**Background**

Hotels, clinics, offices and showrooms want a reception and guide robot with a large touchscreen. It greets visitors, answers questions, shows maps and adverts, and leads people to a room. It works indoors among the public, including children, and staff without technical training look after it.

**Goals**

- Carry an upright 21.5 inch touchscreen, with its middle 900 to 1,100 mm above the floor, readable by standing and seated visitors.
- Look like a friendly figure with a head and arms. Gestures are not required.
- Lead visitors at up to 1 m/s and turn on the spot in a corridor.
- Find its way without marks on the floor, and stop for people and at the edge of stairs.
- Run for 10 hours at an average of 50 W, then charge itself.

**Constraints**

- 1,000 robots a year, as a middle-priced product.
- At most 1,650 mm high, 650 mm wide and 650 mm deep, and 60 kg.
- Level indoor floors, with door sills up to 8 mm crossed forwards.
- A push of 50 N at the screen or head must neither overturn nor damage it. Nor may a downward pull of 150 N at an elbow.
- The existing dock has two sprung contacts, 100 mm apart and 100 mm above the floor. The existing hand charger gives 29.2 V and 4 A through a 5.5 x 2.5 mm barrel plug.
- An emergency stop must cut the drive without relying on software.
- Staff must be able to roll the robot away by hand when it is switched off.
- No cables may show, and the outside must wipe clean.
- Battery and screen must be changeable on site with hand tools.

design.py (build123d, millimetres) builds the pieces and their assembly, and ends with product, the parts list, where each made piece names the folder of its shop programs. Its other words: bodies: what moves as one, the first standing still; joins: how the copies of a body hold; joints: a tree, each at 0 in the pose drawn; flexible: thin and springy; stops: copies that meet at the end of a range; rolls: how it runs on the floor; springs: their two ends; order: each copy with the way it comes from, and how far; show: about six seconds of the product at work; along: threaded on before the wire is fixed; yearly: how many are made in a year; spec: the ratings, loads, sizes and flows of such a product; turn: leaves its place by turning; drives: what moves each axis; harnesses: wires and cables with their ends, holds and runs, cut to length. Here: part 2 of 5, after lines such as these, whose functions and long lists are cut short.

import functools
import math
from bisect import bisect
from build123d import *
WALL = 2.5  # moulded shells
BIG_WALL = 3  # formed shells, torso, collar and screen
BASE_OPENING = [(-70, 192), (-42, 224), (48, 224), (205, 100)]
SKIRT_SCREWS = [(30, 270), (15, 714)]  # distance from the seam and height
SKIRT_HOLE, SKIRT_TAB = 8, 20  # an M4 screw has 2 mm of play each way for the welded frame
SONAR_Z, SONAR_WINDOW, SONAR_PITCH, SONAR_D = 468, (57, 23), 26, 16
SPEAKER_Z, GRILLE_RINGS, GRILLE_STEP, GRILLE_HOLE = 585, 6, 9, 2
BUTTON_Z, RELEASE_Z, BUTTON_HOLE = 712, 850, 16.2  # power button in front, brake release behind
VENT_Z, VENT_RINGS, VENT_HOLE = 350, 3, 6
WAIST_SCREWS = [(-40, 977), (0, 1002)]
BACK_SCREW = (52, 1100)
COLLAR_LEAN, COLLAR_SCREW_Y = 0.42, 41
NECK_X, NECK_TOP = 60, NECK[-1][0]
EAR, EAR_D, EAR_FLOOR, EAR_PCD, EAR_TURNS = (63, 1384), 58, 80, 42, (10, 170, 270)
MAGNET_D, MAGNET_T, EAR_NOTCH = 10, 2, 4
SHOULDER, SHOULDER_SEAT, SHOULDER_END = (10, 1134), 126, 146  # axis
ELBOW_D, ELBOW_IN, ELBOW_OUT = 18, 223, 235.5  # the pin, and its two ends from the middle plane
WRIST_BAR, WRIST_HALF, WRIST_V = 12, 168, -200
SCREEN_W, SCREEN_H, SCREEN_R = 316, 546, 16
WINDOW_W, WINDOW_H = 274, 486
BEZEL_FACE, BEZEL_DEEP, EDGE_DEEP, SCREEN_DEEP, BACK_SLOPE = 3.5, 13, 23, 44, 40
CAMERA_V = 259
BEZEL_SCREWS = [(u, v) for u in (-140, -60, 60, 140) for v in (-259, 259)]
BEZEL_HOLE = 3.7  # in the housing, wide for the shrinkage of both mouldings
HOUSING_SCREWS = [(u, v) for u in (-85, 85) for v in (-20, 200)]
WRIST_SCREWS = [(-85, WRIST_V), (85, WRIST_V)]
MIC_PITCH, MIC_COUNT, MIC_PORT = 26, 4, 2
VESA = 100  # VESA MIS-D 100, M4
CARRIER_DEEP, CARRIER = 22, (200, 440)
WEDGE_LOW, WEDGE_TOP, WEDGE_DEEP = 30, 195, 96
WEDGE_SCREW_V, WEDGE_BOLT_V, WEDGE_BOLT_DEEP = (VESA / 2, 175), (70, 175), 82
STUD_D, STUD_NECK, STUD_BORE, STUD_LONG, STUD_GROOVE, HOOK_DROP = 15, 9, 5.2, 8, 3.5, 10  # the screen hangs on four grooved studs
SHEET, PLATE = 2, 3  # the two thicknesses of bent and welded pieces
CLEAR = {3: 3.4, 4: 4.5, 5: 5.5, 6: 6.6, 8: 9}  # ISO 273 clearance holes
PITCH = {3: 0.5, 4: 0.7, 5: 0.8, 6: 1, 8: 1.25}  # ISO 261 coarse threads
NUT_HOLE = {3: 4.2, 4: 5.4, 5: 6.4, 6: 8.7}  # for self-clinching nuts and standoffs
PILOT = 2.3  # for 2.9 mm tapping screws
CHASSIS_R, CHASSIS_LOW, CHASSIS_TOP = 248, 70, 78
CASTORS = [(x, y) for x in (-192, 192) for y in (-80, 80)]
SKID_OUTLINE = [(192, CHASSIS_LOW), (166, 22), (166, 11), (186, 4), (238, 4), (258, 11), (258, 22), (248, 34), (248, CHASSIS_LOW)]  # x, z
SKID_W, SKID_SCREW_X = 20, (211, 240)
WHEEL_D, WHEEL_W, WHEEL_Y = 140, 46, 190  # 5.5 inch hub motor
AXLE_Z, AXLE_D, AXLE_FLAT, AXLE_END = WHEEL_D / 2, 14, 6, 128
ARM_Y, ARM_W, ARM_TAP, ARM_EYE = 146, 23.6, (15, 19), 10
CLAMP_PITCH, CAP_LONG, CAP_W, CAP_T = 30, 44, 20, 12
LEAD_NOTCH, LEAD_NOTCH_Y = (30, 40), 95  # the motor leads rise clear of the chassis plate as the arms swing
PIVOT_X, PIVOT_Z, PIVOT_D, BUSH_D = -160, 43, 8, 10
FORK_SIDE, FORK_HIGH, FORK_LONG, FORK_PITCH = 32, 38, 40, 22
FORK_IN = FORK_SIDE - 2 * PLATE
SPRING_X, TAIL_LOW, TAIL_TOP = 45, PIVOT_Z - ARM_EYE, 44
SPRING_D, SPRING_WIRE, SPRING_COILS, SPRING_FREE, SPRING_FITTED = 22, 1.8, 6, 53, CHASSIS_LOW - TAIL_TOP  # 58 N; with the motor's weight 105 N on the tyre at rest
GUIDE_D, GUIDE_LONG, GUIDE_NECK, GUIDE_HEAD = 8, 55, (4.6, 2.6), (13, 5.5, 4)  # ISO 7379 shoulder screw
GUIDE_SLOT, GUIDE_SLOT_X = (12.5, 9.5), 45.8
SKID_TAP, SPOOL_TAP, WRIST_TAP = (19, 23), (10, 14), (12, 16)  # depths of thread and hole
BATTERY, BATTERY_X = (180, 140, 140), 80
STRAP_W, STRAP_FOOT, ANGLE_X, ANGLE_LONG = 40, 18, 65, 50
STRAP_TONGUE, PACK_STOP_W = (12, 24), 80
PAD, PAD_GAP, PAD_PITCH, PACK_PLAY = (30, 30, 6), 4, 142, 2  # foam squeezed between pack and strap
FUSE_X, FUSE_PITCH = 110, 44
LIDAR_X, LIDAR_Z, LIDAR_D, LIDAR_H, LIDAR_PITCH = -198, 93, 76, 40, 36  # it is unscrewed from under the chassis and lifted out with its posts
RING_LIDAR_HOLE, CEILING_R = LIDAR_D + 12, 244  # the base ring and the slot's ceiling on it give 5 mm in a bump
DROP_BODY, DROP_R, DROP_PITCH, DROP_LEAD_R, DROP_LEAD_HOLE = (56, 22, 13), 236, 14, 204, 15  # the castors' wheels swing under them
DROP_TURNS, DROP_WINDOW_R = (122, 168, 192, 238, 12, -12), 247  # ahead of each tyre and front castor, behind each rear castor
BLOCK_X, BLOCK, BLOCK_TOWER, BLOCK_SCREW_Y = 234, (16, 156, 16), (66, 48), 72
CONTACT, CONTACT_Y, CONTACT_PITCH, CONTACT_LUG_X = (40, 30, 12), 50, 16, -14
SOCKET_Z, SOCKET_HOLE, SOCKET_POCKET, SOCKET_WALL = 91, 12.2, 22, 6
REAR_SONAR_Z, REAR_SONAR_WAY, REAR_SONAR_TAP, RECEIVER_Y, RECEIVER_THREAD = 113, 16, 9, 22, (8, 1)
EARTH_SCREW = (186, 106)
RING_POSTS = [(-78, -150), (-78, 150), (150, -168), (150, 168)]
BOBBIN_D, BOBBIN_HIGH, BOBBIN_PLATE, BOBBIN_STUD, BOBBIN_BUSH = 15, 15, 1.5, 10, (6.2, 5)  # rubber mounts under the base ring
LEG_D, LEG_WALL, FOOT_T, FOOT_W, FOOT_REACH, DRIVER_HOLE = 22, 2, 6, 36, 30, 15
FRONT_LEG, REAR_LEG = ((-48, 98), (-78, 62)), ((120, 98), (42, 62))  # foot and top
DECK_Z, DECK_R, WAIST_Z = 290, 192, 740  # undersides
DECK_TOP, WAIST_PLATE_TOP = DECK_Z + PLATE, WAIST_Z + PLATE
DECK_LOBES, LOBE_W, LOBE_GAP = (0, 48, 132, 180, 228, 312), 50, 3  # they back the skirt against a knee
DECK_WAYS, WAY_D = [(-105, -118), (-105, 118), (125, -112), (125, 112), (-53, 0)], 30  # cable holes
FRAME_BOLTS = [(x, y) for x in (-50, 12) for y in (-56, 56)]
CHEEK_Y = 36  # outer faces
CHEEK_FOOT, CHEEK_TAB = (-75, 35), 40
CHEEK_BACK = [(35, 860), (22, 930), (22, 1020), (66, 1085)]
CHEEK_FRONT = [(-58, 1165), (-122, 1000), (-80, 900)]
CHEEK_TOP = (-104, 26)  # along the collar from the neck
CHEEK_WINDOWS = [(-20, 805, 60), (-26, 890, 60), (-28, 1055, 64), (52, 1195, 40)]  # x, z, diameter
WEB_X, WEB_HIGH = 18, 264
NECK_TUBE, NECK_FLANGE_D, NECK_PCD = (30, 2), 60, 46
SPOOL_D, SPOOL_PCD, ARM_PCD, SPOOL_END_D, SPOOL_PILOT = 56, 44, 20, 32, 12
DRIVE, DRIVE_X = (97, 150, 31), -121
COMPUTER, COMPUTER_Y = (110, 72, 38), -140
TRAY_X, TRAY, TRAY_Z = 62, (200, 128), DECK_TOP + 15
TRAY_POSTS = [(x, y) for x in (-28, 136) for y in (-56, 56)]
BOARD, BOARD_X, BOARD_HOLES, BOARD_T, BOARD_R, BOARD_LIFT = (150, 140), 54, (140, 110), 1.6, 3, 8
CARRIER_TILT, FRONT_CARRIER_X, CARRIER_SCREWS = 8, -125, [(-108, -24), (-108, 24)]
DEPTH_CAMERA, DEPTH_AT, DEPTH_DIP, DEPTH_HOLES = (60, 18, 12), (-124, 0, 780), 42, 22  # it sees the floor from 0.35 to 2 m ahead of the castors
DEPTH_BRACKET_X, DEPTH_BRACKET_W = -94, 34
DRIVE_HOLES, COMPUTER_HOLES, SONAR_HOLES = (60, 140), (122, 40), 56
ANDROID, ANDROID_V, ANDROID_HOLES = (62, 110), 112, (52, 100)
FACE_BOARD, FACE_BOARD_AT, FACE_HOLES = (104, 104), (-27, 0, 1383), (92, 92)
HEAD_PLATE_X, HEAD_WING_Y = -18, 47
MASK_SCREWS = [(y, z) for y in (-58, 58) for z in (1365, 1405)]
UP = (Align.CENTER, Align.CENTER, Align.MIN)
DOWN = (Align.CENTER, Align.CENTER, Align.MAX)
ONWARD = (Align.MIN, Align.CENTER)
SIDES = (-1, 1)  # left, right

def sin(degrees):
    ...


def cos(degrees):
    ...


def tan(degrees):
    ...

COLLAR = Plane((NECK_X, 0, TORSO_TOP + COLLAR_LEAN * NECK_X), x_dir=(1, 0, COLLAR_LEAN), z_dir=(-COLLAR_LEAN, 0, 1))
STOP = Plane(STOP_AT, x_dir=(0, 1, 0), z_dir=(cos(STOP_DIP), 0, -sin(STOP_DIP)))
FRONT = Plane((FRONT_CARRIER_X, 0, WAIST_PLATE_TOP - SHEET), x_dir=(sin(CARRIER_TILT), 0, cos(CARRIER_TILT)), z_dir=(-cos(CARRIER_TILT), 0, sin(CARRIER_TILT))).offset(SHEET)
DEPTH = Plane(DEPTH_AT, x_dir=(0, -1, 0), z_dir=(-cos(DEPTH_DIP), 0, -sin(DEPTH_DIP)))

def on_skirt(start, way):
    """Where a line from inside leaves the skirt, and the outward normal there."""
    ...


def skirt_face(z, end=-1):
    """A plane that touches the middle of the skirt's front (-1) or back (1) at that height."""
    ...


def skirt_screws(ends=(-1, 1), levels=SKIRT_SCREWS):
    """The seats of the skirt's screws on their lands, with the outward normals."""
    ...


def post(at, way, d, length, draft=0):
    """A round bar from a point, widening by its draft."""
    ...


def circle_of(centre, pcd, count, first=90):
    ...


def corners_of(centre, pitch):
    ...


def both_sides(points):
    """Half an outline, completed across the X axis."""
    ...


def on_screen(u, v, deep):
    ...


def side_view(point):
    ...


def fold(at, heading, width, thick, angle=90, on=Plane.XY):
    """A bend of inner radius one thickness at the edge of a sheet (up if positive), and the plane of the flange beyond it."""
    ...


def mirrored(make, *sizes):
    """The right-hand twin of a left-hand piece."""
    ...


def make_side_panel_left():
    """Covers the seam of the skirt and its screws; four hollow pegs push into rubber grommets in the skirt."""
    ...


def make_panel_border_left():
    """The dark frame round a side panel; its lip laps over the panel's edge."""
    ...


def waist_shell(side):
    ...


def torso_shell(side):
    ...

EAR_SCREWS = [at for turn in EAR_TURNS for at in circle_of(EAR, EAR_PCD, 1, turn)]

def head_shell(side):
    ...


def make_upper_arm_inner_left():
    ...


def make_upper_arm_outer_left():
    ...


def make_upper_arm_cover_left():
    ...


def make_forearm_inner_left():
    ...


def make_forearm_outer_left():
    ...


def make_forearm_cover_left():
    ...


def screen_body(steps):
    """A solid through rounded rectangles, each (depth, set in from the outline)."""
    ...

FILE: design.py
def make_screen_bezel():
    with BuildPart() as bezel:
        with BuildSketch(Plane.XY.offset(-BEZEL_DEEP)):
            RectangleRounded(SCREEN_W, SCREEN_H, SCREEN_R)
        extrude(amount=BEZEL_DEEP, taper=2)
        fillet(bezel.edges().group_by(Axis.Z)[-1], 4)
        with BuildSketch(Plane.XY.offset(-BEZEL_DEEP)):
            RectangleRounded(SCREEN_W - 2 * BIG_WALL, SCREEN_H - 2 * BIG_WALL, SCREEN_R - BIG_WALL)
        extrude(amount=BEZEL_DEEP - BEZEL_FACE, taper=2, mode=Mode.SUBTRACT)
        with BuildSketch(Plane.XY.offset(-BEZEL_FACE)):
            RectangleRounded(WINDOW_W, WINDOW_H, 2)
        extrude(amount=BEZEL_FACE, taper=-20, mode=Mode.SUBTRACT)
        with Locations(*[(u, v, -BEZEL_DEEP) for u, v in BEZEL_SCREWS]):
            Cone(3, 3.2, BEZEL_DEEP - BEZEL_FACE, align=UP)
            Cone(PILOT / 2 + 0.1, PILOT / 2, BEZEL_DEEP - BEZEL_FACE, align=UP, mode=Mode.SUBTRACT)
        with Locations((0, CAMERA_V, 0)):
            Cone(2.7, 3.5, BEZEL_FACE, align=DOWN, mode=Mode.SUBTRACT)
        with Locations((0, -CAMERA_V, 0)), GridLocations(MIC_PITCH, 0, MIC_COUNT, 1):
            Cone(MIC_PORT / 2 + 0.5, MIC_PORT / 2, BEZEL_FACE, align=DOWN, mode=Mode.SUBTRACT)
    return bezel.part


def make_screen_housing():
    seat = CARRIER_DEEP + SHEET
    back = (0, 0, -1)
    with BuildPart() as housing:
        add(screen_body([(BEZEL_DEEP, 0), (EDGE_DEEP, 0.5), (SCREEN_DEEP, BACK_SLOPE)]))
        with BuildPart(mode=Mode.SUBTRACT):
            add(screen_body([(BEZEL_DEEP - 1, BIG_WALL), (EDGE_DEEP - 1.8, BIG_WALL + 0.5), (SCREEN_DEEP - BIG_WALL, BACK_SLOPE + 0.8)]))
            add([post((u, v, -BEZEL_DEEP), back, 11, 40, 1) for u, v in BEZEL_SCREWS], mode=Mode.SUBTRACT)
            add([post((u, v, -seat), back, 13, 30, 1) for u, v in HOUSING_SCREWS], mode=Mode.SUBTRACT)
            add([post((u, v, -seat), back, 9, 30, 1) for u, v in WRIST_SCREWS], mode=Mode.SUBTRACT)
        add([post((u, v, -BEZEL_DEEP - WALL), back, 7, 40, 1) for u, v in BEZEL_SCREWS], mode=Mode.SUBTRACT)
        add([post((u, v, -seat - WALL), back, 9, 30, 1) for u, v in HOUSING_SCREWS], mode=Mode.SUBTRACT)
        add([post((u, v, -BEZEL_DEEP), back, BEZEL_HOLE, 5) for u, v in BEZEL_SCREWS], mode=Mode.SUBTRACT)
        add([post((u, v, -seat), back, CLEAR[4], 30, 1) for u, v in HOUSING_SCREWS + WRIST_SCREWS], mode=Mode.SUBTRACT)
        with BuildSketch(Plane.XY.offset(-SCREEN_DEEP)):  # the brackets and cables pass here
            with Locations((0, (WEDGE_LOW + WEDGE_TOP) / 2)):
                RectangleRounded(2 * (CHEEK_Y + STUD_LONG), WEDGE_TOP - WEDGE_LOW + 6, 3)
        extrude(amount=BIG_WALL, taper=2, mode=Mode.SUBTRACT)
    return housing.part


# ================================================================ Right-hand shells
def make_side_panel_right():
    return mirrored(make_side_panel_left)


def make_panel_border_right():
    return mirrored(make_panel_border_left)


def make_waist_right():
    return mirrored(waist_shell, 1)


def make_torso_right():
    return mirrored(torso_shell, 1)


def make_head_right():
    return mirrored(head_shell, 1)


def make_upper_arm_inner_right():
    return mirrored(make_upper_arm_inner_left)


def make_upper_arm_outer_right():
    return mirrored(make_upper_arm_outer_left)


def make_upper_arm_cover_right():
    return mirrored(make_upper_arm_cover_left)


def make_forearm_inner_right():
    return mirrored(make_forearm_inner_left)


def make_forearm_outer_right():
    return mirrored(make_forearm_outer_left)


def make_forearm_cover_right():
    return mirrored(make_forearm_cover_left)


# ================================================================ Chassis and suspension
def drop_places():
    return [Location((0, 0, CHASSIS_LOW), turn) for turn in DROP_TURNS]


def drop_points(radius, aside):
    return [tuple((place * Location((radius, y, 0))).position)[:2] for place in drop_places() for y in aside]


def leg_ends():
    return [(Vector(foot[0], side * foot[1], CHASSIS_TOP + FOOT_T), Vector(top[0], side * top[1], WAIST_Z)) for foot, top in (FRONT_LEG, REAR_LEG) for side in SIDES]


def on_leg(k, z):
    foot, top = leg_ends()[k]
    return foot + (top - foot) * ((z - foot.Z) / (top.Z - foot.Z))


FOOT_TURNS = (60, -60, 15, -15)  # the front feet point inward, the rear ones back
FOOT_BOLTS = [(foot.X + FOOT_REACH * cos(turn), foot.Y + FOOT_REACH * sin(turn)) for (foot, _), turn in zip(leg_ends(), FOOT_TURNS)]
FORK_SCREWS = [(PIVOT_X + end * FORK_PITCH / 2, side * ARM_Y) for side in SIDES for end in SIDES]
SKID_SCREWS = [(end * x, 0) for end in SIDES for x in SKID_SCREW_X]
GUIDES = [(SPRING_X, side * ARM_Y) for side in SIDES]
ANGLE_SCREWS, STRAP_SCREW = corners_of((ANGLE_X, 0), (30, BATTERY[1] + 26)), (BATTERY_X + BATTERY[0] / 2 + 14, 0)
PACK_STOP_X = BATTERY_X - (BATTERY[0] + PACK_PLAY) / 2
PACK_STOP_SCREWS = [(PACK_STOP_X - 13, side * 25) for side in SIDES]
BATTERY_SCREWS = [*ANGLE_SCREWS, *PACK_STOP_SCREWS, STRAP_SCREW]
FUSE_SCREWS = circle_of((FUSE_X, 0), FUSE_PITCH, 2, 0)
LIDAR_SCREWS = corners_of((LIDAR_X, 0), (LIDAR_PITCH, LIDAR_PITCH))
DROP_SCREWS = drop_points(DROP_R, [-DROP_PITCH / 2, DROP_PITCH / 2])
BLOCK_SCREWS = [(BLOCK_X - BLOCK[0] / 2, side * BLOCK_SCREW_Y) for side in SIDES]
CONTACTS = [(BLOCK_X - BLOCK[0] / 2, side * CONTACT_Y) for side in SIDES]
CONTACT_SCREWS = [at for contact in CONTACTS for at in circle_of(contact, CONTACT_PITCH, 2)]
LUG_SCREWS, CONTACT_TOP = [(x + CONTACT_LUG_X, y) for x, y in CONTACTS], CHASSIS_TOP + BLOCK[2] + CONTACT[2]


def make_chassis_plate():
    with BuildPart() as plate:
        with BuildSketch() as outline:
            Circle(CHASSIS_R)
            with Locations((0, -212), (0, 212)):
                Rectangle(WHEEL_D + 16, 100, mode=Mode.SUBTRACT)  # wheel bays
            with Locations((0, -135), (0, 135)):
                Rectangle(CAP_LONG + 12, 80, mode=Mode.SUBTRACT)  # axle clamps
            with Locations((0, -LEAD_NOTCH_Y), (0, LEAD_NOTCH_Y)):
                Rectangle(*LEAD_NOTCH, mode=Mode.SUBTRACT)  # motor leads
            fillet(outline.vertices().filter_by(lambda v: abs(v.Y) > 1), 5)
            for d, places in ((8, CASTORS + FOOT_BOLTS), (5, FORK_SCREWS), (CLEAR[5], SKID_SCREWS), (DROP_LEAD_HOLE, drop_points(DROP_LEAD_R, [0])), (3, DROP_SCREWS),
                              (CLEAR[3], LIDAR_SCREWS), (4, [*RING_POSTS, *BATTERY_SCREWS, *BLOCK_SCREWS, EARTH_SCREW])):
                with Locations(*places):
                    Circle(d / 2, mode=Mode.SUBTRACT)
            with Locations(*[(GUIDE_SLOT_X, y) for _, y in GUIDES]):
                SlotOverall(*GUIDE_SLOT, mode=Mode.SUBTRACT)
        extrude(amount=CHASSIS_TOP - CHASSIS_LOW)
    return plate.part


def swing_arm_profile():
    """Seen from the side, about the motor's axle."""
    eye, jaw = PIVOT_Z - AXLE_Z, AXLE_FLAT - 0.5
    top, low = TAIL_TOP - AXLE_Z, TAIL_LOW - AXLE_Z
    half, end = CAP_LONG / 2, SPRING_X + SPRING_D / 2 + 2
    with BuildSketch() as profile:
        with BuildLine():
            Polyline((PIVOT_X, low), (end, low), (end, top), (half, top), (half, jaw), (AXLE_D / 2, jaw), (AXLE_D / 2, 0))
            ThreePointArc((AXLE_D / 2, 0), (0, -AXLE_D / 2), (-AXLE_D / 2, 0))
            Polyline((-AXLE_D / 2, 0), (-AXLE_D / 2, jaw), (-half, jaw), (-half, eye + ARM_EYE), (PIVOT_X, eye + ARM_EYE))
            ThreePointArc((PIVOT_X, eye + ARM_EYE), (PIVOT_X - ARM_EYE, eye), (PIVOT_X, eye - ARM_EYE))
        make_face()
        fillet(profile.vertices().filter_by(lambda v: abs(abs(v.X) - half) < 0.1 and v.Y < 0), 7)
        fillet(profile.vertices().filter_by(lambda v: v.X > end - 0.1 or v.Y > jaw - 0.1), 1)
    return profile.sketch


def make_swing_arm():
    profile = swing_arm_profile()
    with BuildPart() as arm:
        extrude(Plane.XZ * profile, amount=ARM_W / 2, both=True)
        with Locations(Plane.XZ), Locations((PIVOT_X, PIVOT_Z - AXLE_Z)):
            Hole(BUSH_D / 2)
        chamfer(arm.edges().filter_by(GeomType.CIRCLE).filter_by(lambda e: abs(e.radius - BUSH_D / 2) < 0.01), 0.4)
        with Locations((SPRING_X, 0, 0)):
            Hole(6 / 2)
        with Locations((0, 0, AXLE_FLAT - 0.5)), GridLocations(CLAMP_PITCH, 0, 2, 1):
            CounterBoreHole(4.2 / 2, 5 / 2, *ARM_TAP)
    return arm.part


def make_axle_cap():
    """Bears on the flat of the motor's axle, with half a millimetre left to draw."""
    with BuildPart() as cap:
        Box(CAP_LONG, CAP_W, CAP_T, align=DOWN)
        with GridLocations(CLAMP_PITCH, 0, 2, 1):
            Hole(CLEAR[5] / 2)
    return cap.part


def make_pivot_fork():
    """A length of channel."""
    with BuildPart() as fork:
        Box(FORK_LONG, FORK_SIDE, FORK_HIGH, align=UP)
        with Locations((0, 0, PLATE)):
            Box(FORK_LONG, FORK_IN, FORK_HIGH, align=UP, mode=Mode.SUBTRACT)
        with GridLocations(FORK_PITCH, 0, 2, 1):
            Hole(CLEAR[5] / 2)
        with Locations(Plane.XZ), Locations((0, CHASSIS_LOW - PIVOT_Z)):
            Hole(PIVOT_D / 2)
    return fork.part


def turned(profile):
    """A piece revolved about Z from its outline, given as (radius, z)."""
    with BuildPart() as piece:
        with BuildSketch(Plane.XZ):
            Polygon((0, profile[0][1]), *profile, (0, profile[-1][1]), align=None)
        revolve(axis=Axis.Z)
    return piece.part


PIN_GRIP, PIN_R = FORK_SIDE + 0.5, PIVOT_D / 2 - 0.02
PIN_PROFILE = [(6, -2), (6, 0), (PIN_R, 0), (PIN_R, PIN_GRIP), (3, PIN_GRIP), (3, PIN_GRIP + 0.75), (PIN_R, PIN_GRIP + 0.75),  # groove for DIN 6799 6
               (PIN_R, PIN_GRIP + 2.4), (PIN_R - 0.6, PIN_GRIP + 3)]


def make_pivot_pin():
    return turned(PIN_PROFILE)


def skid_profile():
    with BuildSketch() as profile:
        Polygon(*SKID_OUTLINE, align=None)
        fillet(profile.vertices().filter_by(lambda v: 20 < v.Y < CHASSIS_LOW - 1), 8)
        fillet(profile.vertices().group_by(Axis.Y)[0], 20)
    return profile.sketch


def make_skid():
    """Drawn flat, in the x and z of the robot."""
    profile = skid_profile()
    with BuildPart() as skid:
        extrude(profile, amount=SKID_W)
        with Locations(*[Plane((x, CHASSIS_LOW, SKID_W / 2), z_dir=(0, 1, 0)) for x in SKID_SCREW_X]):
            CounterBoreHole(4.2 / 2, 5 / 2, *SKID_TAP)
    return skid.part


def make_spring_guide():
    """A shoulder screw in the arm's tail; it carries both rubber stops."""
    (neck, relief), (head, high, key), tip = GUIDE_NECK, GUIDE_HEAD, TAIL_LOW - TAIL_TOP
    with BuildPart() as guide:
        add(turned([(2.4, tip), (3, tip + 0.6), (3, -relief), (neck / 2, -relief), (neck / 2, 0), (GUIDE_D / 2 - 0.2, 0), (GUIDE_D / 2, 0.2), (GUIDE_D / 2, GUIDE_LONG),
                    (head / 2, GUIDE_LONG), (head / 2, GUIDE_LONG + high - 0.5), (head / 2 - 0.5, GUIDE_LONG + high)]))
        with BuildSketch(Plane.XY.offset(GUIDE_LONG + high)):
            RegularPolygon(key / 2, 6, major_radius=False)
        extrude(amount=-0.6 * high, mode=Mode.SUBTRACT)
    return guide.part


def make_spring():
    with BuildPart() as spring:
        Cylinder(SPRING_D / 2, SPRING_FITTED, align=UP)
        Hole(SPRING_D / 2 - SPRING_WIRE)
    return spring.part


def hat_leg(end, inside, width, high, foot, foot_screw):
    """One leg and foot of a top-hat bracket along X, with the underside of the crown at z = 0."""
    bend, leg = fold((end * (inside / 2 - SHEET), 0), 90 - 90 * end, width, SHEET, -90)
    heel, sole = fold((high - 3 * SHEET, 0), 0, width, SHEET, on=leg)
    with BuildPart() as bracket:
        add(bend)
        with BuildSketch(leg):
            Rectangle(high - 3 * SHEET, width, align=ONWARD)
        extrude(amount=SHEET)
        add(heel)
        with BuildSketch(sole) as toe:
            Rectangle(foot, width, align=ONWARD)
            fillet(toe.vertices().group_by(Axis.X)[-1], 3)
            with Locations((foot_screw - inside / 2 - 2 * SHEET, 0)):
                Circle(CLEAR[4] / 2, mode=Mode.SUBTRACT)
        extrude(amount=SHEET)
    return bracket.part


def make_battery_strap():
    """Its tongue hooks into the battery stop, and one screw behind the pack draws it down."""
    inside = BATTERY[0] + PACK_PLAY
    with BuildPart() as strap:
        with BuildSketch() as crown:
            Rectangle(inside - 2 * SHEET, STRAP_W)
            with Locations((SHEET - inside / 2 - STRAP_TONGUE[0], 0)):
                Rectangle(*STRAP_TONGUE, align=ONWARD)
            fillet(crown.vertices().group_by(Axis.X)[0], 3)
            with Locations((FUSE_X - BATTERY_X, 0)), GridLocations(FUSE_PITCH, 0, 2, 1):
                Circle(NUT_HOLE[3] / 2, mode=Mode.SUBTRACT)
        extrude(amount=SHEET)
        add(hat_leg(1, inside, STRAP_W, BATTERY[2] + PAD_GAP, STRAP_FOOT, STRAP_SCREW[0] - BATTERY_X))
    return strap.part


def make_battery_stop():
    """Stands ahead of the pack, with its upright at x = 0, and stays in place when the pack is changed."""
    slot = BATTERY[2] + PAD_GAP - SHEET  # its upper edge, from the bend
    with BuildPart() as stop:
        with BuildSketch() as foot:
            with Locations((2 * SHEET, 0)):
                Rectangle(STRAP_FOOT, PACK_STOP_W, align=ONWARD)
            fillet(foot.vertices().group_by(Axis.X)[-1], 3)
            with Locations(*[(PACK_STOP_X - x, y) for x, y in PACK_STOP_SCREWS]):
                Circle(CLEAR[4] / 2, mode=Mode.SUBTRACT)
        extrude(amount=SHEET)
        bend, leg = fold((2 * SHEET, 0), 180, PACK_STOP_W, SHEET)
        add(bend)
        with BuildSketch(leg) as upright:
            Rectangle(slot + 8, PACK_STOP_W, align=ONWARD)
            fillet(upright.vertices().group_by(Axis.X)[-1], 10)
            with Locations((slot - SHEET - 1, 0)):
                Rectangle(SHEET + 1, STRAP_TONGUE[1] + 1, align=ONWARD, mode=Mode.SUBTRACT)
        extrude(amount=SHEET)
    return stop.part


def make_battery_angle():
    """It is set in its slots until the upright leg stands against the pack, at x = 0."""
    with BuildPart() as angle:
        with BuildSketch() as foot:
            with Locations((2 * SHEET, 0)):
                Rectangle(17, ANGLE_LONG, align=ONWARD)
            fillet(foot.vertices().group_by(Axis.X)[-1], 3)
            with Locations(*[(y - BATTERY[1] / 2, x - ANGLE_X) for x, y in ANGLE_SCREWS if y > 0]):
                SlotCenterToCenter(PACK_PLAY, CLEAR[4], mode=Mode.SUBTRACT)
        extrude(amount=SHEET)
        bend, leg = fold((2 * SHEET, 0), 180, ANGLE_LONG, SHEET)
        add(bend)
        with BuildSketch(leg) as upright:
            Rectangle(26, ANGLE_LONG, align=ONWARD)
            fillet(upright.vertices().group_by(Axis.X)[-1], 3)
        extrude(amount=SHEET)
    return angle.part


def make_contact_block():
    """Its shoulders insulate the charge contacts; its tower holds socket, dock receivers and the rear ultrasonic pair. The rear face is at x = 0."""
    corner = (Align.MAX, Align.CENTER, Align.MIN)
    with BuildPart() as block:
        Box(*BLOCK, align=corner)
        Box(BLOCK[0], *BLOCK_TOWER, align=corner)
        with Locations(Plane((-BLOCK[0], 0, SOCKET_Z - CHASSIS_TOP), x_dir=(0, 1, 0), z_dir=(-1, 0, 0))):
            CounterBoreHole(SOCKET_HOLE / 2, SOCKET_POCKET / 2, BLOCK[0] - SOCKET_WALL)
            with GridLocations(2 * RECEIVER_Y, 0, 2, 1):
                Hole(RECEIVER_THREAD[0] / 2)
        with Locations(Plane.YZ), Locations((0, REAR_SONAR_Z - CHASSIS_TOP)):
            Hole(REAR_SONAR_WAY / 2)
            with GridLocations(SONAR_HOLES, 0, 2, 1):
                CounterBoreHole(2.5 / 2, 3 / 2, REAR_SONAR_TAP)
        for d, places in ((CLEAR[4], BLOCK_SCREWS), (4, CONTACT_SCREWS)):
            with Locations(*[(x - BLOCK_X, y) for x, y in places]):
                Hole(d / 2)
    return block.part


def make_charge_contact():
    """A length of flat bar. The dock's sprung tongue meets its end; the wire's lug has a screw of its own."""
    with BuildPart() as contact:
        Box(*CONTACT, align=DOWN)
        with GridLocations(0, CONTACT_PITCH, 1, 2):
            Hole(CLEAR[4] / 2)
        with Locations((CONTACT_LUG_X, 0)):
            Hole(4 / 2)
    return contact.part


def make_slot_ceiling():
    with BuildPart() as ceiling:
        with BuildSketch() as outline:
            Polygon(*both_sides([*BASE_OPENING[:2], (-42, 300), (-300, 300)])[::-1], align=None)
            Circle(CEILING_R, mode=Mode.INTERSECT)
            fillet(outline.vertices(), 3)
            with Locations(*RING_POSTS[:2]):
                Circle(CLEAR[4] / 2, mode=Mode.SUBTRACT)
            with Locations((LIDAR_X, 0)):
                Circle(RING_LIDAR_HOLE / 2, mode=Mode.SUBTRACT)
        extrude(amount=SHEET)
    return ceiling.part


# ================================================================ Lower frame, MIG welded
def make_frame_foot():
    with BuildPart() as foot:
        with BuildSketch():
            with Locations((FOOT_REACH / 2, 0)):
                SlotCenterToCenter(FOOT_REACH, FOOT_W)
            with Locations((FOOT_REACH, 0)):
                Circle(CLEAR[8] / 2, mode=Mode.SUBTRACT)
            Circle(3.5, mode=Mode.SUBTRACT)  # vents the leg
        extrude(amount=FOOT_T)
    return foot.part


def leg_cut(k):
    """The length of a leg and the mitre of its ends."""
    foot, top = leg_ends()[k]
    return (top - foot).length, (top - foot).get_angle(Vector(0, 0, 1))


def leg_place(k):
    foot, top = leg_ends()[k]
    return Plane(foot, x_dir=Vector(0, 0, 1).cross(top - foot).cross(top - foot), z_dir=top - foot).location


def mitred_tube(d, wall, length, start, end):
    with BuildPart() as tube:
        with Locations((0, 0, length / 2)):
            Cylinder(d / 2, length + d)
        Hole(d / 2 - wall)
        split(bisect_by=Plane((0, 0, 0), z_dir=(-sin(start), 0, cos(start))), keep=Keep.TOP)
        split(bisect_by=Plane((0, 0, length), z_dir=(-sin(end), 0, cos(end))), keep=Keep.BOTTOM)
    return tube.part


def make_front_leg():
    length, mitre = leg_cut(0)
    return mitred_tube(LEG_D, LEG_WALL, length, mitre, mitre)


def make_rear_leg():
    length, mitre = leg_cut(2)
    return mitred_tube(LEG_D, LEG_WALL, length, mitre, mitre)


def skirt_tabs(underside, level, reach):
    """Four arms of a frame plate, each with a tab bent down to lie against a land of the skirt."""
    with BuildPart() as tabs:
        for point, normal in skirt_screws(levels=[level]):
            seat = point - normal * BIG_WALL - Vector(0, 0, underside)
            flat = Vector(normal.X, normal.Y)
            edge = seat - flat * ((2 * PLATE - (seat.Z + PLATE) * normal.Z) / flat.dot(flat))
            heading = math.degrees(math.atan2(normal.Y, normal.X))
            with Locations(Location((edge.X, edge.Y, 0), heading)):
                Box(reach, SKIRT_TAB, PLATE, align=(Align.MAX, Align.CENTER, Align.MIN))
            bend, leg = fold((edge.X, edge.Y), heading, SKIRT_TAB, PLATE, -math.degrees(math.acos(normal.Z)))
            add(bend)
            with BuildSketch(leg) as tab:
                Rectangle(leg.to_local_coords(seat).X + SKIRT_TAB / 2, SKIRT_TAB, align=ONWARD)
                fillet(tab.vertices().group_by(Axis.X)[-1], 3)
                with Locations((leg.to_local_coords(seat).X, 0)):
                    Circle(NUT_HOLE[4] / 2, mode=Mode.SUBTRACT)
            extrude(amount=PLATE)
    return tabs.part


DRIVE_SCREWS = corners_of((DRIVE_X, 0), DRIVE_HOLES) + corners_of((0, COMPUTER_Y), COMPUTER_HOLES)


def make_deck():
    legs = [(round(LEG_D / cos(leg_cut(k)[1]) + PLATE * tan(leg_cut(k)[1]) + 0.1, 1), [tuple(on_leg(k, DECK_Z + PLATE / 2))[:2]]) for k in range(4)]
    with BuildPart() as deck:
        with BuildSketch():
            Circle(DECK_R)
            for turn in DECK_LOBES:
                point = on_skirt((0, 0, DECK_TOP), (cos(turn), sin(turn), 0))[0]
                with PolarLocations(round(math.hypot(point.X, point.Y) - BIG_WALL - LOBE_GAP) - LOBE_W / 2, 1, turn):
                    RectangleRounded(LOBE_W, LOBE_W, 10)
        extrude(amount=PLATE)
        add(skirt_tabs(DECK_Z, SKIRT_SCREWS[0], 30))
        with BuildSketch():
            for d, places in (*legs, (DRIVER_HOLE, [*FOOT_BOLTS, STRAP_SCREW, max(FUSE_SCREWS), *RING_POSTS[:2]]), (WAY_D, DECK_WAYS), (NUT_HOLE[4], DRIVE_SCREWS + TRAY_POSTS)):
                with Locations(*places):
                    Circle(d / 2)
            with Locations((BOARD_X, 0), (0, -COMPUTER_Y)):  # cooling air rises through these
                RectangleRounded(110, 56, 20)
        extrude(amount=PLATE, mode=Mode.SUBTRACT)
    return deck.part


TRUNK_WAY, TRUNK_WAY_D = (sum(CHEEK_FOOT) / 2, 0), 40


def make_waist_plate():
    with BuildPart() as plate:
        with BuildSketch():
            with Locations((FRONT_CARRIER_X + 1, 0)):
                RectangleRounded(196, 200, 70, align=ONWARD)
            for d, places in ((NUT_HOLE[6], FRAME_BOLTS), (NUT_HOLE[4], CARRIER_SCREWS), (TRUNK_WAY_D + 12, [TRUNK_WAY])):
                with Locations(*places):
                    Circle(d / 2, mode=Mode.SUBTRACT)
        extrude(amount=PLATE)
        add(skirt_tabs(WAIST_Z, SKIRT_SCREWS[1], 45))
    return plate.part


FAN_X = TRAY_X + TRAY[0] / 2 + SHEET
BOARD_POSTS = corners_of((BOARD_X, 0), BOARD_HOLES)


def make_tray():
    with BuildPart() as tray:
        with BuildSketch():
            with Locations((TRAY_X, 0)):
                Rectangle(TRAY[0], 68)
            with Locations((TRAY_X - 6, 0)):
                Rectangle(TRAY[0] - 12, TRAY[1])
            for d, places in ((CLEAR[4], TRAY_POSTS), (NUT_HOLE[3], BOARD_POSTS)):
                with Locations(*places):
                    Circle(d / 2, mode=Mode.SUBTRACT)
        extrude(amount=SHEET)
        for side in SIDES:
            bend, leg = fold((TRAY_X - 6, side * TRAY[1] / 2), side * 90, TRAY[0] - 12, SHEET, -90)
            add(bend)
            with BuildSketch(leg):
                Rectangle(9, TRAY[0] - 12, align=ONWARD)
            extrude(amount=SHEET)
        bend, leg = fold((TRAY_X + TRAY[0] / 2, 0), 0, 68, SHEET)
        add(bend)
        middle = VENT_Z - TRAY_Z - 2 * SHEET
        with BuildSketch(leg) as wall:
            Rectangle(middle + 34, 68, align=ONWARD)
            fillet(wall.vertices().group_by(Axis.X)[-1], 5)
            with Locations((middle, 0)):
                Circle(FAN_BORE / 2, mode=Mode.SUBTRACT)
                with GridLocations(FAN_P, FAN_P, 2, 2):
                    Circle(NUT_HOLE[4] / 2, mode=Mode.SUBTRACT)
        extrude(amount=SHEET)
    return tray.part


def on_carrier(z):
    """The front face of the front carrier, behind that height of the skirt."""
    return Plane(FRONT.from_local_coords((round(FRONT.to_local_coords(skirt_face(z).origin).X), 0, SHEET)), x_dir=(0, -1, 0), z_dir=FRONT.z_dir)


def sonar_face():
    seat = on_carrier(SONAR_Z)
    return seat.offset(round(seat.to_local_coords(skirt_face(SONAR_Z).origin).Z))


def make_front_carrier():
    """Hangs from the waist plate behind the skirt, with the speaker and the ultrasonic pair."""
    sonar, speaker, button = (FRONT.to_local_coords(on_carrier(z).origin).X for z in (SONAR_Z, SPEAKER_Z, BUTTON_Z))
    long, wide = 20 - sonar, 92
    with BuildPart() as carrier:
        with BuildSketch():
            with Locations((-long, 0)):
                Rectangle(long, 64, align=ONWARD)
                Rectangle(long - 44, wide, align=ONWARD)
            for d, places in ((SPEAKER_FRAME_CUT, [(speaker, 0)]), (26, [(button, 0)]), (20, [(sonar, 0)]),
                              (NUT_HOLE[3], corners_of((speaker, 0), (SPEAKER_FRAME_PITCH,) * 2) + circle_of((sonar, 0), SONAR_HOLES, 2))):
                with Locations(*places):
                    Circle(d / 2, mode=Mode.SUBTRACT)
        extrude(amount=SHEET)
        for side in SIDES:
            bend, leg = fold((-long / 2 - 22, side * wide / 2), side * 90, long - 44, SHEET, -90)
            add(bend)
            with BuildSketch(leg):
                Rectangle(10, long - 44, align=ONWARD)
            extrude(amount=SHEET)
        bend, leg = fold((0, 0), 0, 64, SHEET, CARRIER_TILT - 90)
        add(bend)
        with BuildSketch(leg) as hanger:
            Rectangle(26, 64, align=ONWARD)
            fillet(hanger.vertices().group_by(Axis.X)[-1], 3)
            with Locations(*[(x - FRONT_CARRIER_X, y) for x, y in CARRIER_SCREWS]):
                Circle(CLEAR[4] / 2, mode=Mode.SUBTRACT)
        extrude(amount=SHEET)
    return carrier.part


DEPTH_FOOT_Z = WAIST_PLATE_TOP + SHEET

def make_depth_bracket():
    """Stands on the hanger of the front carrier, under the same two screws; its head leans forward behind the depth camera."""
    back = DEPTH.offset(-DEPTH_CAMERA[2] - SHEET).origin - Vector(0, 0, DEPTH_FOOT_Z)
    heel = DEPTH_BRACKET_X - 2 * SHEET
    rise = back.Z - (DEPTH_BRACKET_X - back.X) / tan(DEPTH_DIP) - 2 * SHEET * (1 + tan(DEPTH_DIP / 2))
    with BuildPart() as bracket:
        with BuildSketch():
            with Locations((CARRIER_SCREWS[0][0], 0)):
                RectangleRounded(14, 62, 3)
                Rectangle(heel - CARRIER_SCREWS[0][0], DEPTH_BRACKET_W, align=ONWARD)
            with Locations(*CARRIER_SCREWS):
                Circle(CLEAR[4] / 2, mode=Mode.SUBTRACT)
        extrude(amount=SHEET)
        bend, leg = fold((heel, 0), 0, DEPTH_BRACKET_W, SHEET)
        neck, head = fold((rise, 0), 0, DEPTH_BRACKET_W, SHEET, DEPTH_DIP, on=leg)
        add(bend)
        with BuildSketch(leg):
            Rectangle(rise, DEPTH_BRACKET_W, align=ONWARD)
        extrude(amount=SHEET)
        add(neck)
        middle = head.to_local_coords(back).X
        with BuildSketch(head) as flange:
            Rectangle(middle + 7, DEPTH_BRACKET_W, align=ONWARD)
            fillet(flange.vertices().group_by(Axis.X)[-1], 3)
            with Locations((middle, 0)), GridLocations(0, DEPTH_HOLES, 1, 2):
                Circle(CLEAR[3] / 2, mode=Mode.SUBTRACT)
        extrude(amount=SHEET)
    return bracket.part


# ================================================================ Upper frame, MIG welded
def make_cheek():
    """Drawn flat, in the x and z of the robot. A tab at each end stands in a slot of the plate there."""
    foot = WAIST_PLATE_TOP + PLATE
    a, b = TRUNK_WAY[0] - CHEEK_TAB / 2, TRUNK_WAY[0] + CHEEK_TAB / 2
    bottom = [(CHEEK_FOOT[0], foot), (a, foot), (a, foot - 2.5), (b, foot - 2.5), (b, foot), (CHEEK_FOOT[1], foot)]
    stop_seat = [side_view(STOP.from_local_coords((0, v, -PLATE))) for v in (-30, 30)]
    top = [side_view(COLLAR.from_local_coords((x, 0, z - PLATE))) for x, z in ((CHEEK_TOP[1], 0), (-40, 0), (-40, 2.5), (-40 - CHEEK_TAB, 2.5), (-40 - CHEEK_TAB, 0), (CHEEK_TOP[0], 0))]
    with BuildPart() as cheek:
        with BuildSketch():
            Polygon(*bottom, *CHEEK_BACK, *stop_seat, *top, *CHEEK_FRONT, align=None)
            for d, places in (*[(d, [(x, z)]) for x, z, d in CHEEK_WINDOWS], (SPOOL_PILOT + 0.2, [SHOULDER]),
                              (NUT_HOLE[4], [*WAIST_SCREWS, BACK_SCREW, *circle_of(SHOULDER, SPOOL_PCD, 4)]),
                              (NUT_HOLE[5], [side_view(on_screen(0, v, WEDGE_BOLT_DEEP)) for v in WEDGE_BOLT_V])):
                with Locations(*places):
                    Circle(d / 2, mode=Mode.SUBTRACT)
        extrude(amount=PLATE)
    return cheek.part


def make_web():
    """Joins the cheeks into a channel, so that they do not sway sideways."""
    with BuildPart() as web:
        with BuildSketch():
            Rectangle(2 * (CHEEK_Y - PLATE), WEB_HIGH, align=(Align.CENTER, Align.MIN))
            Rectangle(CHEEK_TAB, 5)
        extrude(amount=SHEET)
    return web.part


def make_foot_plate():
    with BuildPart() as plate:
        with BuildSketch():
            with Locations(TRUNK_WAY):
                RectangleRounded(130, 140, 12)
                Circle(TRUNK_WAY_D / 2, mode=Mode.SUBTRACT)
                with GridLocations(0, 2 * CHEEK_Y - PLATE, 1, 2):
                    Rectangle(CHEEK_TAB + 0.2, PLATE + 0.2, mode=Mode.SUBTRACT)
            with Locations((WEB_X + SHEET / 2, 0)):
                Rectangle(PLATE + 0.2, CHEEK_TAB + 0.2, mode=Mode.SUBTRACT)
            with Locations(*FRAME_BOLTS):
                Circle(CLEAR[6] / 2, mode=Mode.SUBTRACT)
        extrude(amount=PLATE)
    return plate.part


def make_shoulder_plate():
    with BuildPart() as plate:
        with BuildSketch():
            with Locations((CHEEK_TOP[0] - 8, 0)):
                RectangleRounded(CHEEK_TOP[1] - CHEEK_TOP[0] + 16, 2 * COLLAR_SCREW_Y + 18, 12, align=ONWARD)
            Circle(NECK_TUBE[0] / 2 - NECK_TUBE[1], mode=Mode.SUBTRACT)
            with Locations((-40 - CHEEK_TAB / 2, 0)), GridLocations(0, 2 * CHEEK_Y - PLATE, 1, 2):
                Rectangle(CHEEK_TAB + 0.2, PLATE + 0.2, mode=Mode.SUBTRACT)
            with GridLocations(0, 2 * COLLAR_SCREW_Y, 1, 2):
                Circle(NUT_HOLE[4] / 2, mode=Mode.SUBTRACT)
        extrude(amount=PLATE)
    return plate.part


def make_stop_plate():
    with BuildPart() as plate:
        with BuildSketch():
            RectangleRounded(2 * CHEEK_Y + 4, 44, 2)
            Circle(22.3 / 2, mode=Mode.SUBTRACT)  # IEC 60947-5-1 mounting hole
        extrude(amount=PLATE)
    return plate.part


NECK_TUBE_LONG, COLLAR_SLOPE = NECK_TOP - WALL - PLATE - COLLAR.origin.Z, math.degrees(math.atan(COLLAR_LEAN))


def make_neck_tube():
    return mitred_tube(*NECK_TUBE, NECK_TUBE_LONG, COLLAR_SLOPE, 0)


def make_neck_flange():
    with BuildPart() as flange:
        Cylinder(NECK_FLANGE_D / 2, PLATE, align=UP)
        Hole(NECK_TUBE[0] / 2 - NECK_TUBE[1])
        with PolarLocations(NECK_PCD / 2, 4, 45):
            Hole(NUT_HOLE[4] / 2)
    return flange.part


def make_head_bracket():
    """Stands on the neck: two wings for the halves of the skull, set apart by a spacer, and a front plate for the mask."""
    rise, nose, ear = NECK_TOP + 2 * SHEET, HEAD_PLATE_X + 2 * SHEET - NECK_X, EAR[0] - NECK_X
    with BuildPart() as bracket:
        with BuildSketch():
            with Locations((ear, 0)):
                Rectangle(52, 2 * HEAD_WING_Y - 4 * SHEET)
            with Locations((nose, 0)):
                Rectangle(-nose, 50, align=ONWARD)
            Circle(NECK_TUBE[0] / 2 - NECK_TUBE[1], mode=Mode.SUBTRACT)
            with PolarLocations(NECK_PCD / 2, 4, 45):
                Circle(CLEAR[4] / 2, mode=Mode.SUBTRACT)
        extrude(amount=SHEET)
        for side in SIDES:
            bend, leg = fold((ear, side * (HEAD_WING_Y - 2 * SHEET)), side * 90, 52, SHEET)
            add(bend)
            with BuildSketch(leg) as wing:
                Rectangle(EAR[1] + 10 - rise, 52, align=ONWARD)
                fillet(wing.vertices().group_by(Axis.X)[-1], 6)
                with Locations((EAR[1] - rise, 0)):
                    Circle(CLEAR[4] / 2, mode=Mode.SUBTRACT)
                with Locations(*[(z - rise, x - EAR[0]) for x, z in EAR_SCREWS]):
                    Circle(NUT_HOLE[3] / 2, mode=Mode.SUBTRACT)
            extrude(amount=SHEET)
        bend, leg = fold((nose, 0), 180, 50, SHEET)
        add(bend)
        with BuildSketch(leg):
            Rectangle(60, 50, align=ONWARD)
            with Locations((FACE_BOARD_AT[2] + 2 - rise, 0)):
                RectangleRounded(56, 130, 6)
                Circle(18, mode=Mode.SUBTRACT)
            with Locations(*[(z - rise, y) for y, z in MASK_SCREWS]):
                Circle(CLEAR[3] / 2, mode=Mode.SUBTRACT)
        extrude(amount=SHEET)
    return bracket.part


SPOOL_SEAT, SPOOL_LONG = SHOULDER_SEAT - CHEEK_Y, SHOULDER_END - CHEEK_Y
SPOOL_FLANGES, SPOOL_KEY_HOLE = (6, SPOOL_SEAT - 8), 8
SPOOL_PROFILE = [(SPOOL_PILOT / 2 - 0.5, -2.5), (SPOOL_PILOT / 2, -2), (SPOOL_PILOT / 2, 0), (SPOOL_D / 2, 0), (SPOOL_D / 2, SPOOL_FLANGES[0]),
                 (SPOOL_END_D / 2, SPOOL_FLANGES[0]), (SPOOL_END_D / 2, SPOOL_FLANGES[1]), (SPOOL_D / 2, SPOOL_FLANGES[1]), (SPOOL_D / 2, SPOOL_SEAT),
                 (SPOOL_END_D / 2, SPOOL_SEAT), (SPOOL_END_D / 2, SPOOL_LONG - 1), (SPOOL_END_D / 2 - 1, SPOOL_LONG)]


def make_shoulder_spool():
    with BuildPart() as spool:
        add(turned(SPOOL_PROFILE))
        with PolarLocations(SPOOL_PCD / 2, 4):
            Cylinder(CLEAR[4] / 2, 10, align=UP, mode=Mode.SUBTRACT)
        with Locations((0, 0, SPOOL_SEAT)):
            with PolarLocations(SPOOL_PCD / 2, 4):
                Hole(SPOOL_KEY_HOLE / 2, 10)  # the key passes here to the screws of the inner flange
            with PolarLocations(SPOOL_PCD / 2, 4, 45):
                Hole(4 / 2, 10)
        with Locations((0, 0, SPOOL_LONG)), PolarLocations(ARM_PCD / 2, 4, 45):
            CounterBoreHole(3.3 / 2, 4 / 2, *SPOOL_TAP)
    return spool.part


def make_elbow_pin():
    with BuildPart() as pin:
        Cylinder(ELBOW_D / 2, ELBOW_OUT - ELBOW_IN, align=UP)
        chamfer(pin.edges().sort_by(Axis.Z)[-1], 0.5)
        Hole(5 / 2)
    return pin.part


def make_wrist_bar():
    with BuildPart() as bar:
        Box(2 * WRIST_HALF, WRIST_BAR, WRIST_BAR)
        with Locations(*[(u, 0) for u, _ in WRIST_SCREWS]):
            Hole(CLEAR[4] / 2)
        with Locations(*[Plane((end * WRIST_HALF, 0, 0), z_dir=(end, 0, 0)) for end in SIDES]):
            CounterBoreHole(4.2 / 2, 5 / 2, *WRIST_TAP)
    return bar.part


# ================================================================ Inside the screen
DISPLAY_LEAD_V = 192
ANDROID_POSTS = corners_of((0, ANDROID_V), ANDROID_HOLES)


def make_screen_carrier():
    with BuildPart() as carrier:
        with BuildSketch():
            RectangleRounded(*CARRIER, 10)
            for d, places in ((CLEAR[4], corners_of((0, 0), (VESA, VESA))), (NUT_HOLE[3], ANDROID_POSTS), (60, [(0, 0)]),
                              (NUT_HOLE[4], HOUSING_SCREWS + WRIST_SCREWS + [(side * VESA / 2, WEDGE_SCREW_V[1]) for side in SIDES])):
                with Locations(*places):
                    Circle(d / 2, mode=Mode.SUBTRACT)
            with Locations((-45, -130), (45, -130)):
                RectangleRounded(50, 100, 15, mode=Mode.SUBTRACT)
            with Locations((0, DISPLAY_LEAD_V)):
                SlotOverall(64, 20, mode=Mode.SUBTRACT)
        extrude(amount=SHEET)
    return carrier.part


def make_screen_bracket():
    """One piece for both sides, drawn about the middle of its length. Its T-slots are pushed over the studs and drop onto them."""
    long, middle = WEDGE_TOP - WEDGE_LOW, (WEDGE_TOP + WEDGE_LOW) / 2
    root, heel, slot = CARRIER_DEEP + 3 * SHEET, CHEEK_Y + STUD_LONG / 2 + 1.5 * SHEET, STUD_NECK + 0.3
    with BuildPart() as bracket:
        with BuildSketch() as foot:
            with Locations((heel, 0)):
                Rectangle(16, long, align=ONWARD)
            fillet(foot.vertices().group_by(Axis.X)[-1], 4)
            with Locations(*[(VESA / 2, v - middle) for v in WEDGE_SCREW_V]):
                Circle(CLEAR[4] / 2, mode=Mode.SUBTRACT)
        extrude(amount=SHEET)
        bend, leg = fold((heel, 0), 180, long, SHEET)
        add(bend)
        with BuildSketch(leg) as web:
            Rectangle(WEDGE_DEEP - root, long, align=ONWARD)
            fillet(web.vertices().group_by(Axis.X)[-1], 12)
            with Locations(*[(WEDGE_BOLT_DEEP - root, v - HOOK_DROP - middle) for v in WEDGE_BOLT_V]):
                SlotOverall(2 * HOOK_DROP + STUD_NECK, slot, rotation=90, mode=Mode.SUBTRACT)
                Rectangle(WEDGE_DEEP, STUD_NECK + 2, align=ONWARD, mode=Mode.SUBTRACT)
            chamfer(web.vertices().group_by(Axis.X)[-1].sort_by(Axis.Y)[1:-1], 2)
            with Locations((26, 0)):
                RectangleRounded(32, 60, 12, mode=Mode.SUBTRACT)  # fingers reach the plugs here
        extrude(amount=SHEET)
    return bracket.part


STUD_PROFILE = [(STUD_D / 2, 0), (STUD_D / 2, 1), (STUD_NECK / 2, (STUD_LONG - STUD_GROOVE) / 2), (STUD_NECK / 2, (STUD_LONG + STUD_GROOVE) / 2),
                (STUD_D / 2, STUD_LONG - 1), (STUD_D / 2, STUD_LONG)]


def make_screen_stud():
    """The flanks of its groove lead the bracket in; a pair takes up 1.5 mm each way between brackets and frame."""
    with BuildPart() as stud:
        add(turned(STUD_PROFILE))
        Hole(STUD_BORE / 2)
    return stud.part


# ================================================================ Circuit boards
def bare_board(size, holes):
    with BuildPart() as board:
        with BuildSketch():
            RectangleRounded(*size, BOARD_R)
            with GridLocations(*holes, 2, 2):
                Circle(3.2 / 2, mode=Mode.SUBTRACT)
        extrude(amount=BOARD_T)
    return board.part


def make_controller_board():
    return bare_board(BOARD, BOARD_HOLES)


def make_face_board():
    return bare_board(FACE_BOARD, FACE_HOLES)


# ================================================================ Fasteners
# head diameter, head height, key
HEADS = {("ISO4762", 3): (5.5, 3, 2.5), ("ISO4762", 4): (7, 4, 3), ("ISO4762", 5): (8.5, 5, 4), ("ISO4762", 6): (10, 6, 5), ("ISO4762", 8): (13, 8, 6),
         ("ISO7380", 3): (5.7, 1.65, 2), ("ISO7380", 4): (7.6, 2.2, 2.5), ("ISO7380", 5): (9.5, 2.75, 3),
         ("ISO10642", 3): (6.72, 1.86, 2), ("TAPPING", 2.9): (5.5, 2.4, 2)}


@functools.cache
def make_screw(kind, d, length):
    head, high, key = HEADS[kind, d]
    r, tip = d / 2, 0.12 * d
    shank = [(0.3, -length), (r, 2.3 - length)] if kind == "TAPPING" else [(r - tip, -length), (r, tip - length)]
    top = 0 if kind == "ISO10642" else high
    with BuildPart() as screw:
        with BuildSketch(Plane.XZ):
            with BuildLine():
                if kind == "ISO10642":
                    Polyline((0, -length), *shank, (r, -high), (head / 2, 0), (0, 0), close=True)
                elif kind == "ISO4762":
                    Polyline((0, -length), *shank, (r, 0), (head / 2, 0), (head / 2, 0.9 * high), (0.45 * head, high), (0, high), close=True)
                else:
                    Polyline((0.65 * key, high), (0, high), (0, -length), *shank, (r, 0), (head / 2, 0), (head / 2, 0.2 * high))
                    RadiusArc((0.65 * key, high), (head / 2, 0.2 * high), 0.55 * head)
            make_face()
        revolve(axis=Axis.Z)
        with BuildSketch(Plane.XY.offset(top)):
            RegularPolygon(key / 2, 6, major_radius=False)
        extrude(amount=-0.55 * high, mode=Mode.SUBTRACT)
    return screw.part


# bore, diameter, thickness
WASHER, SKIRT_WASHER, GUIDE_WASHER = (4.3, 9, 0.8), (4.3, 16, 1.2), (8.4, 24, 2)  # ISO 7089 M4, penny washer M4, ISO 7093 M8


def make_washer(bore, d, thick):
    with BuildPart() as washer:
        Cylinder(d / 2, thick, align=UP)
        Hole(bore / 2)
    return washer.part


STANDOFF_TAP = 11  # depth of the inner threads


def make_standoff(d, flats, high, stud):
    undercut = 1.5 * PITCH[d]
    with BuildPart() as standoff:
        Cylinder(0.59 * flats, high, align=UP)
        chamfer(standoff.edges().filter_by(GeomType.CIRCLE), 0.08 * flats)
        with BuildSketch():
            RegularPolygon(flats / 2, 6, major_radius=False, rotation=30)
        extrude(amount=high, mode=Mode.INTERSECT)
        with Locations((0, 0, high)):
            Hole(d / 2, STANDOFF_TAP)
        Cylinder(d / 2 - 0.65 * PITCH[d], undercut, align=DOWN)
        with Locations((0, 0, -undercut)):
            Cylinder(d / 2, stud - undercut, align=DOWN)
        chamfer(standoff.edges().group_by(Axis.Z)[0], 0.6 * PITCH[d])
    return standoff.part


HEAD_SPACER = 2 * (HEAD_WING_Y - SHEET)


def make_head_spacer():
    with BuildPart() as spacer:
        with BuildSketch():
            RegularPolygon(7 / 2, 6, major_radius=False)
        extrude(amount=HEAD_SPACER)
        with Locations((0, 0, 0), (0, 0, HEAD_SPACER)):
            Cylinder(4 / 2, 2 * STANDOFF_TAP, mode=Mode.SUBTRACT)
    return spacer.part


def make_ring_mount_foot():
    with BuildPart() as foot:
        Cylinder(BOBBIN_D / 2 - 0.3, BOBBIN_PLATE, align=UP)
        Cylinder(4 / 2, BOBBIN_STUD, align=DOWN)
        chamfer(foot.edges().sort_by(Axis.Z)[0], 0.48)
    return foot.part


def make_ring_mount_top():
    with BuildPart() as top:
        with Locations((0, 0, BOBBIN_HIGH)):
            Cylinder(BOBBIN_D / 2 - 0.3, BOBBIN_PLATE, align=DOWN)
            Cylinder(BOBBIN_BUSH[0] / 2, BOBBIN_BUSH[1] + 1, align=DOWN)
            Hole(4 / 2, BOBBIN_BUSH[1])
    return top.part


def make_ring_mount_rubber():
    with BuildPart() as rubber:
        with Locations((0, 0, BOBBIN_HIGH / 2)):
            Cylinder(BOBBIN_D / 2, BOBBIN_HIGH - 2 * BOBBIN_PLATE)
        with Locations((0, 0, BOBBIN_HIGH)):
            Cylinder(BOBBIN_BUSH[0] / 2, BOBBIN_BUSH[1] + 1, align=DOWN, mode=Mode.SUBTRACT)
    return rubber.part


def make_magnet():
    with BuildPart() as magnet:
        Cylinder(MAGNET_D / 2, MAGNET_T, align=UP)
        chamfer(magnet.edges().filter_by(GeomType.CIRCLE), 0.2)
    return magnet.part


def make_clinch_standoff():
    with BuildPart() as standoff:
        Cylinder(NUT_HOLE[3] / 2, SHEET + BOARD_LIFT, align=UP)  # without the head that sinks into the sheet
        Hole(3 / 2)
    return standoff.part


CLINCH_NUTS = {3: (6.3, 1.5, 0.9), 4: (7.9, 2, 0.9), 5: (8.7, 2, 0.9), 6: (11, 4, 0.9)}  # across, high, shank


def make_clinch_nut(d):
    body, high, shank = CLINCH_NUTS[d]
    with BuildPart() as nut:
        Cylinder(body / 2, high, align=UP)
        Cylinder(NUT_HOLE[d] / 2, shank, align=DOWN)
        Hole(d / 2)
    return nut.part


def make_e_clip():
    with BuildPart() as clip:
        with BuildSketch():
            Circle(6)
            Circle(3, mode=Mode.SUBTRACT)
            Rectangle(8, 5.3, align=ONWARD, mode=Mode.SUBTRACT)
        extrude(amount=0.7)
    return clip.part


def make_bush():
    with BuildPart() as bush:
        Cylinder(BUSH_D / 2 + 0.02, 9, align=DOWN)
        chamfer(bush.edges().sort_by(Axis.Z)[0], 0.4)
        Cylinder(7.5, 1, align=UP)
        Hole(PIVOT_D / 2 + 0.02)
    return bush.part


def make_grommet(hole):
    with BuildPart() as grommet:
        with Locations((0, 0, PLATE)):
            Cylinder(hole / 2 + 3, 2, align=UP)
        fillet(grommet.edges().sort_by(Axis.Z)[-1], 1)
        Cylinder(hole / 2, PLATE, align=UP)
        Cone(hole / 2 - 1, hole / 2 + 1.2, 3, align=DOWN)  # the lip that snaps through
        Hole(hole / 2 - 3)
    return grommet.part


MOUNT_SIDE, MOUNT_HIGH = 19, 4.5


def make_tie_mount():
    with BuildPart() as mount:
        with BuildSketch():
            RectangleRounded(MOUNT_SIDE, MOUNT_SIDE, 2)
        extrude(amount=1.5)
        Box(9, 5, MOUNT_HIGH, align=UP)
        with Locations((0, 0, 1.5)):
            Box(5, 5, 1.8, align=UP, mode=Mode.SUBTRACT)
    return mount.part


# ================================================================ Bought units
def make_hub_stator():
    """The fixed axle with its flat and the stator, about the middle of the wheel; the axle points to +Z."""
    reach = WHEEL_Y - AXLE_END
    with BuildPart() as stator:
        Cylinder(47, 26)
        Cylinder(AXLE_D / 2 - 0.01, reach, align=UP)
        chamfer(stator.edges().sort_by(Axis.Z)[-1], 0.6)
        Cylinder(10, WHEEL_Y - ARM_Y - ARM_W / 2, align=UP)  # its shoulder stops on the swing arm
        with Locations((0, AXLE_FLAT + 2, WHEEL_Y - ARM_Y)):
            Box(AXLE_D, 4, CAP_W + 0.3, mode=Mode.SUBTRACT)  # the cap keys it here
    return stator.part


def make_hub_rotor():
    with BuildPart() as rotor:
        Cylinder(56, WHEEL_W)
        chamfer(rotor.edges().filter_by(GeomType.CIRCLE), 2)
        Cylinder(47.5, 34, mode=Mode.SUBTRACT)
        Cylinder(10.04, WHEEL_W, align=UP, mode=Mode.SUBTRACT)
        with Locations((0, 0, WHEEL_W / 2)), PolarLocations(42, 6):
            Cylinder(3.5, 2)  # heads of the cover screws
    return rotor.part


def make_hub_tyre():
    with BuildPart() as tyre:
        Cylinder(WHEEL_D / 2, WHEEL_W - 4)
        fillet(tyre.edges().filter_by(GeomType.CIRCLE), 9)
        Hole(56)
    return tyre.part


def socket(at, size, high, deep):
    """A shrouded socket that opens upward: its plug's size, how high it stands and how deep the plug goes in."""
    with BuildPart() as shroud:
        with Locations(at):
            Box(size[0] + 2.4, size[1] + 2.4, high, align=UP)
            with Locations((0, 0, high)):
                Box(size[0] + 0.4, size[1] + 0.4, deep, align=DOWN, mode=Mode.SUBTRACT)
            Box(0.6 * size[0], 0.6, high - 0.15 * deep, align=UP)  # contacts
    return shroud.part


# plug: size along its row and across, depth
PLUGS = {"XT60": ((15.5, 8.2), 8), "pluggable 5.08 2": ((10.2, 15), 8), "pluggable 5.08 3": ((15.3, 15), 8), "RJ45": ((13.5, 13), 13), "USB-A": ((13, 5.5), 12),
         **{f"JST XH {n}": ((2.3 + 2.5 * n, 5.7), 5) for n in (2, 3, 7)}, **{f"JST PH {n}": ((1.8 + 2 * n, 4.5), 4.5) for n in (2, 3, 4, 5, 6)},
         "JST PHD 2x15": ((32, 5), 5), "U.FL": ((3, 3), 0.8)}
# socket: plug, x, y on its unit
DROP_SOCKETS = {"signal": ("JST PH 3", DROP_LEAD_R, 0)}
RECEIVER_SOCKETS = {"signal": ("JST PH 3", 0, 0)}
BATTERY_SOCKETS = {"pack": ("XT60", -35, -45), "gauge": ("JST PH 3", 62, -50)}
DRIVE_SOCKETS = {"power": ("pluggable 5.08 2", 28, -18), "bus": ("JST PH 5", 28, 18), "phases-1": ("pluggable 5.08 3", 12, -48), "sensors-1": ("JST XH 7", -18, -48),
                 "phases-2": ("pluggable 5.08 3", 12, 48), "sensors-2": ("JST XH 7", -18, 48)}
COMPUTER_SOCKETS = {"usb": ("USB-A", -34, 10), "depth": ("USB-A", -34, 25), "lan": ("RJ45", -8, 14), "serial": ("JST PH 3", 16, 20), "power": ("JST XH 2", 38, 20)}
ANDROID_SOCKETS = {"lan": ("RJ45", -14, -28), "power": ("JST XH 2", 14, -26), "speaker": ("JST PH 2", 14, -12), "mic": ("JST PH 4", 0, -48), "face": ("JST PH 5", 12, 22),
                   "camera": ("JST PH 4", -14, 32), "display": ("JST PHD 2x15", 0, 46), "backlight": ("JST PH 6", 12, 34), "touch": ("JST PH 4", 21, 11),
                   "service": ("USB-A", 16, -1), "aerial-1": ("U.FL", -26, 40), "aerial-2": ("U.FL", 26, 40)}


def sockets(table, z):
    return [socket((x, y, z), PLUGS[plug][0], PLUGS[plug][1] + 1, PLUGS[plug][1]) for plug, x, y in table.values()]


def make_battery():
    with BuildPart() as battery:
        Box(*BATTERY, align=UP)
        fillet(battery.edges(), 4)
        add(sockets(BATTERY_SOCKETS, BATTERY[2]))
    return battery.part


def make_battery_pad():
    with BuildPart() as pad:
        Box(*PAD, align=UP)
    return pad.part


def make_fuse_holder():
    with BuildPart() as holder:
        Box(FUSE_PITCH + 10, 16, 3, align=UP)
        with GridLocations(FUSE_PITCH, 0, 2, 1):
            Hole(CLEAR[3] / 2)
        Box(30, 16, 16, align=UP)
        Box(19, 5, 24, align=UP)  # ISO 8820-3 blade fuse
        with Locations((-7, -12, 10), (7, -12, 10)):
            Box(6.3, 8, 0.8)
    return holder.part


def make_lidar():
    with BuildPart() as lidar:
        Cylinder(LIDAR_D / 2, 18, align=UP)
        Cylinder(LIDAR_D / 2 - 2, LIDAR_H, align=UP)
        fillet(lidar.edges().sort_by(Axis.Z)[-1], 4)
        with GridLocations(LIDAR_PITCH, LIDAR_PITCH, 2, 2):
            Hole(3 / 2, 6)
    return lidar.part


def make_drop_sensor():
    """Hangs under the rim of the chassis plate and looks straight down at the floor, 55 mm away; drawn about the robot's axis."""
    with BuildPart() as sensor:
        with Locations((DROP_WINDOW_R + 5, 0, 0)):
            Box(*DROP_BODY, align=(Align.MAX, Align.CENTER, Align.MAX))
        fillet(sensor.edges().filter_by(Axis.Z), 3)
        with Locations((DROP_WINDOW_R, 0, -DROP_BODY[2])), GridLocations(0, 11, 1, 2):
            Cylinder(4, 2, align=DOWN)  # lenses of sender and receiver
        with Locations((DROP_R, 0, 0)), GridLocations(0, DROP_PITCH, 1, 2):
            Hole(CLEAR[3] / 2)
        add(sockets(DROP_SOCKETS, 0))
    return sensor.part


def make_depth_camera():
    wide, high, deep = DEPTH_CAMERA
    with BuildPart() as camera:
        with BuildSketch():
            RectangleRounded(wide, high, 6)
        extrude(amount=-deep)
        with GridLocations(wide / 3, 0, 3, 1):
            Hole(4, 1)  # two infrared cameras and their projector
        with Locations((0, 0, -deep)), GridLocations(DEPTH_HOLES, 0, 2, 1):
            Hole(3 / 2, 6)
    return camera.part
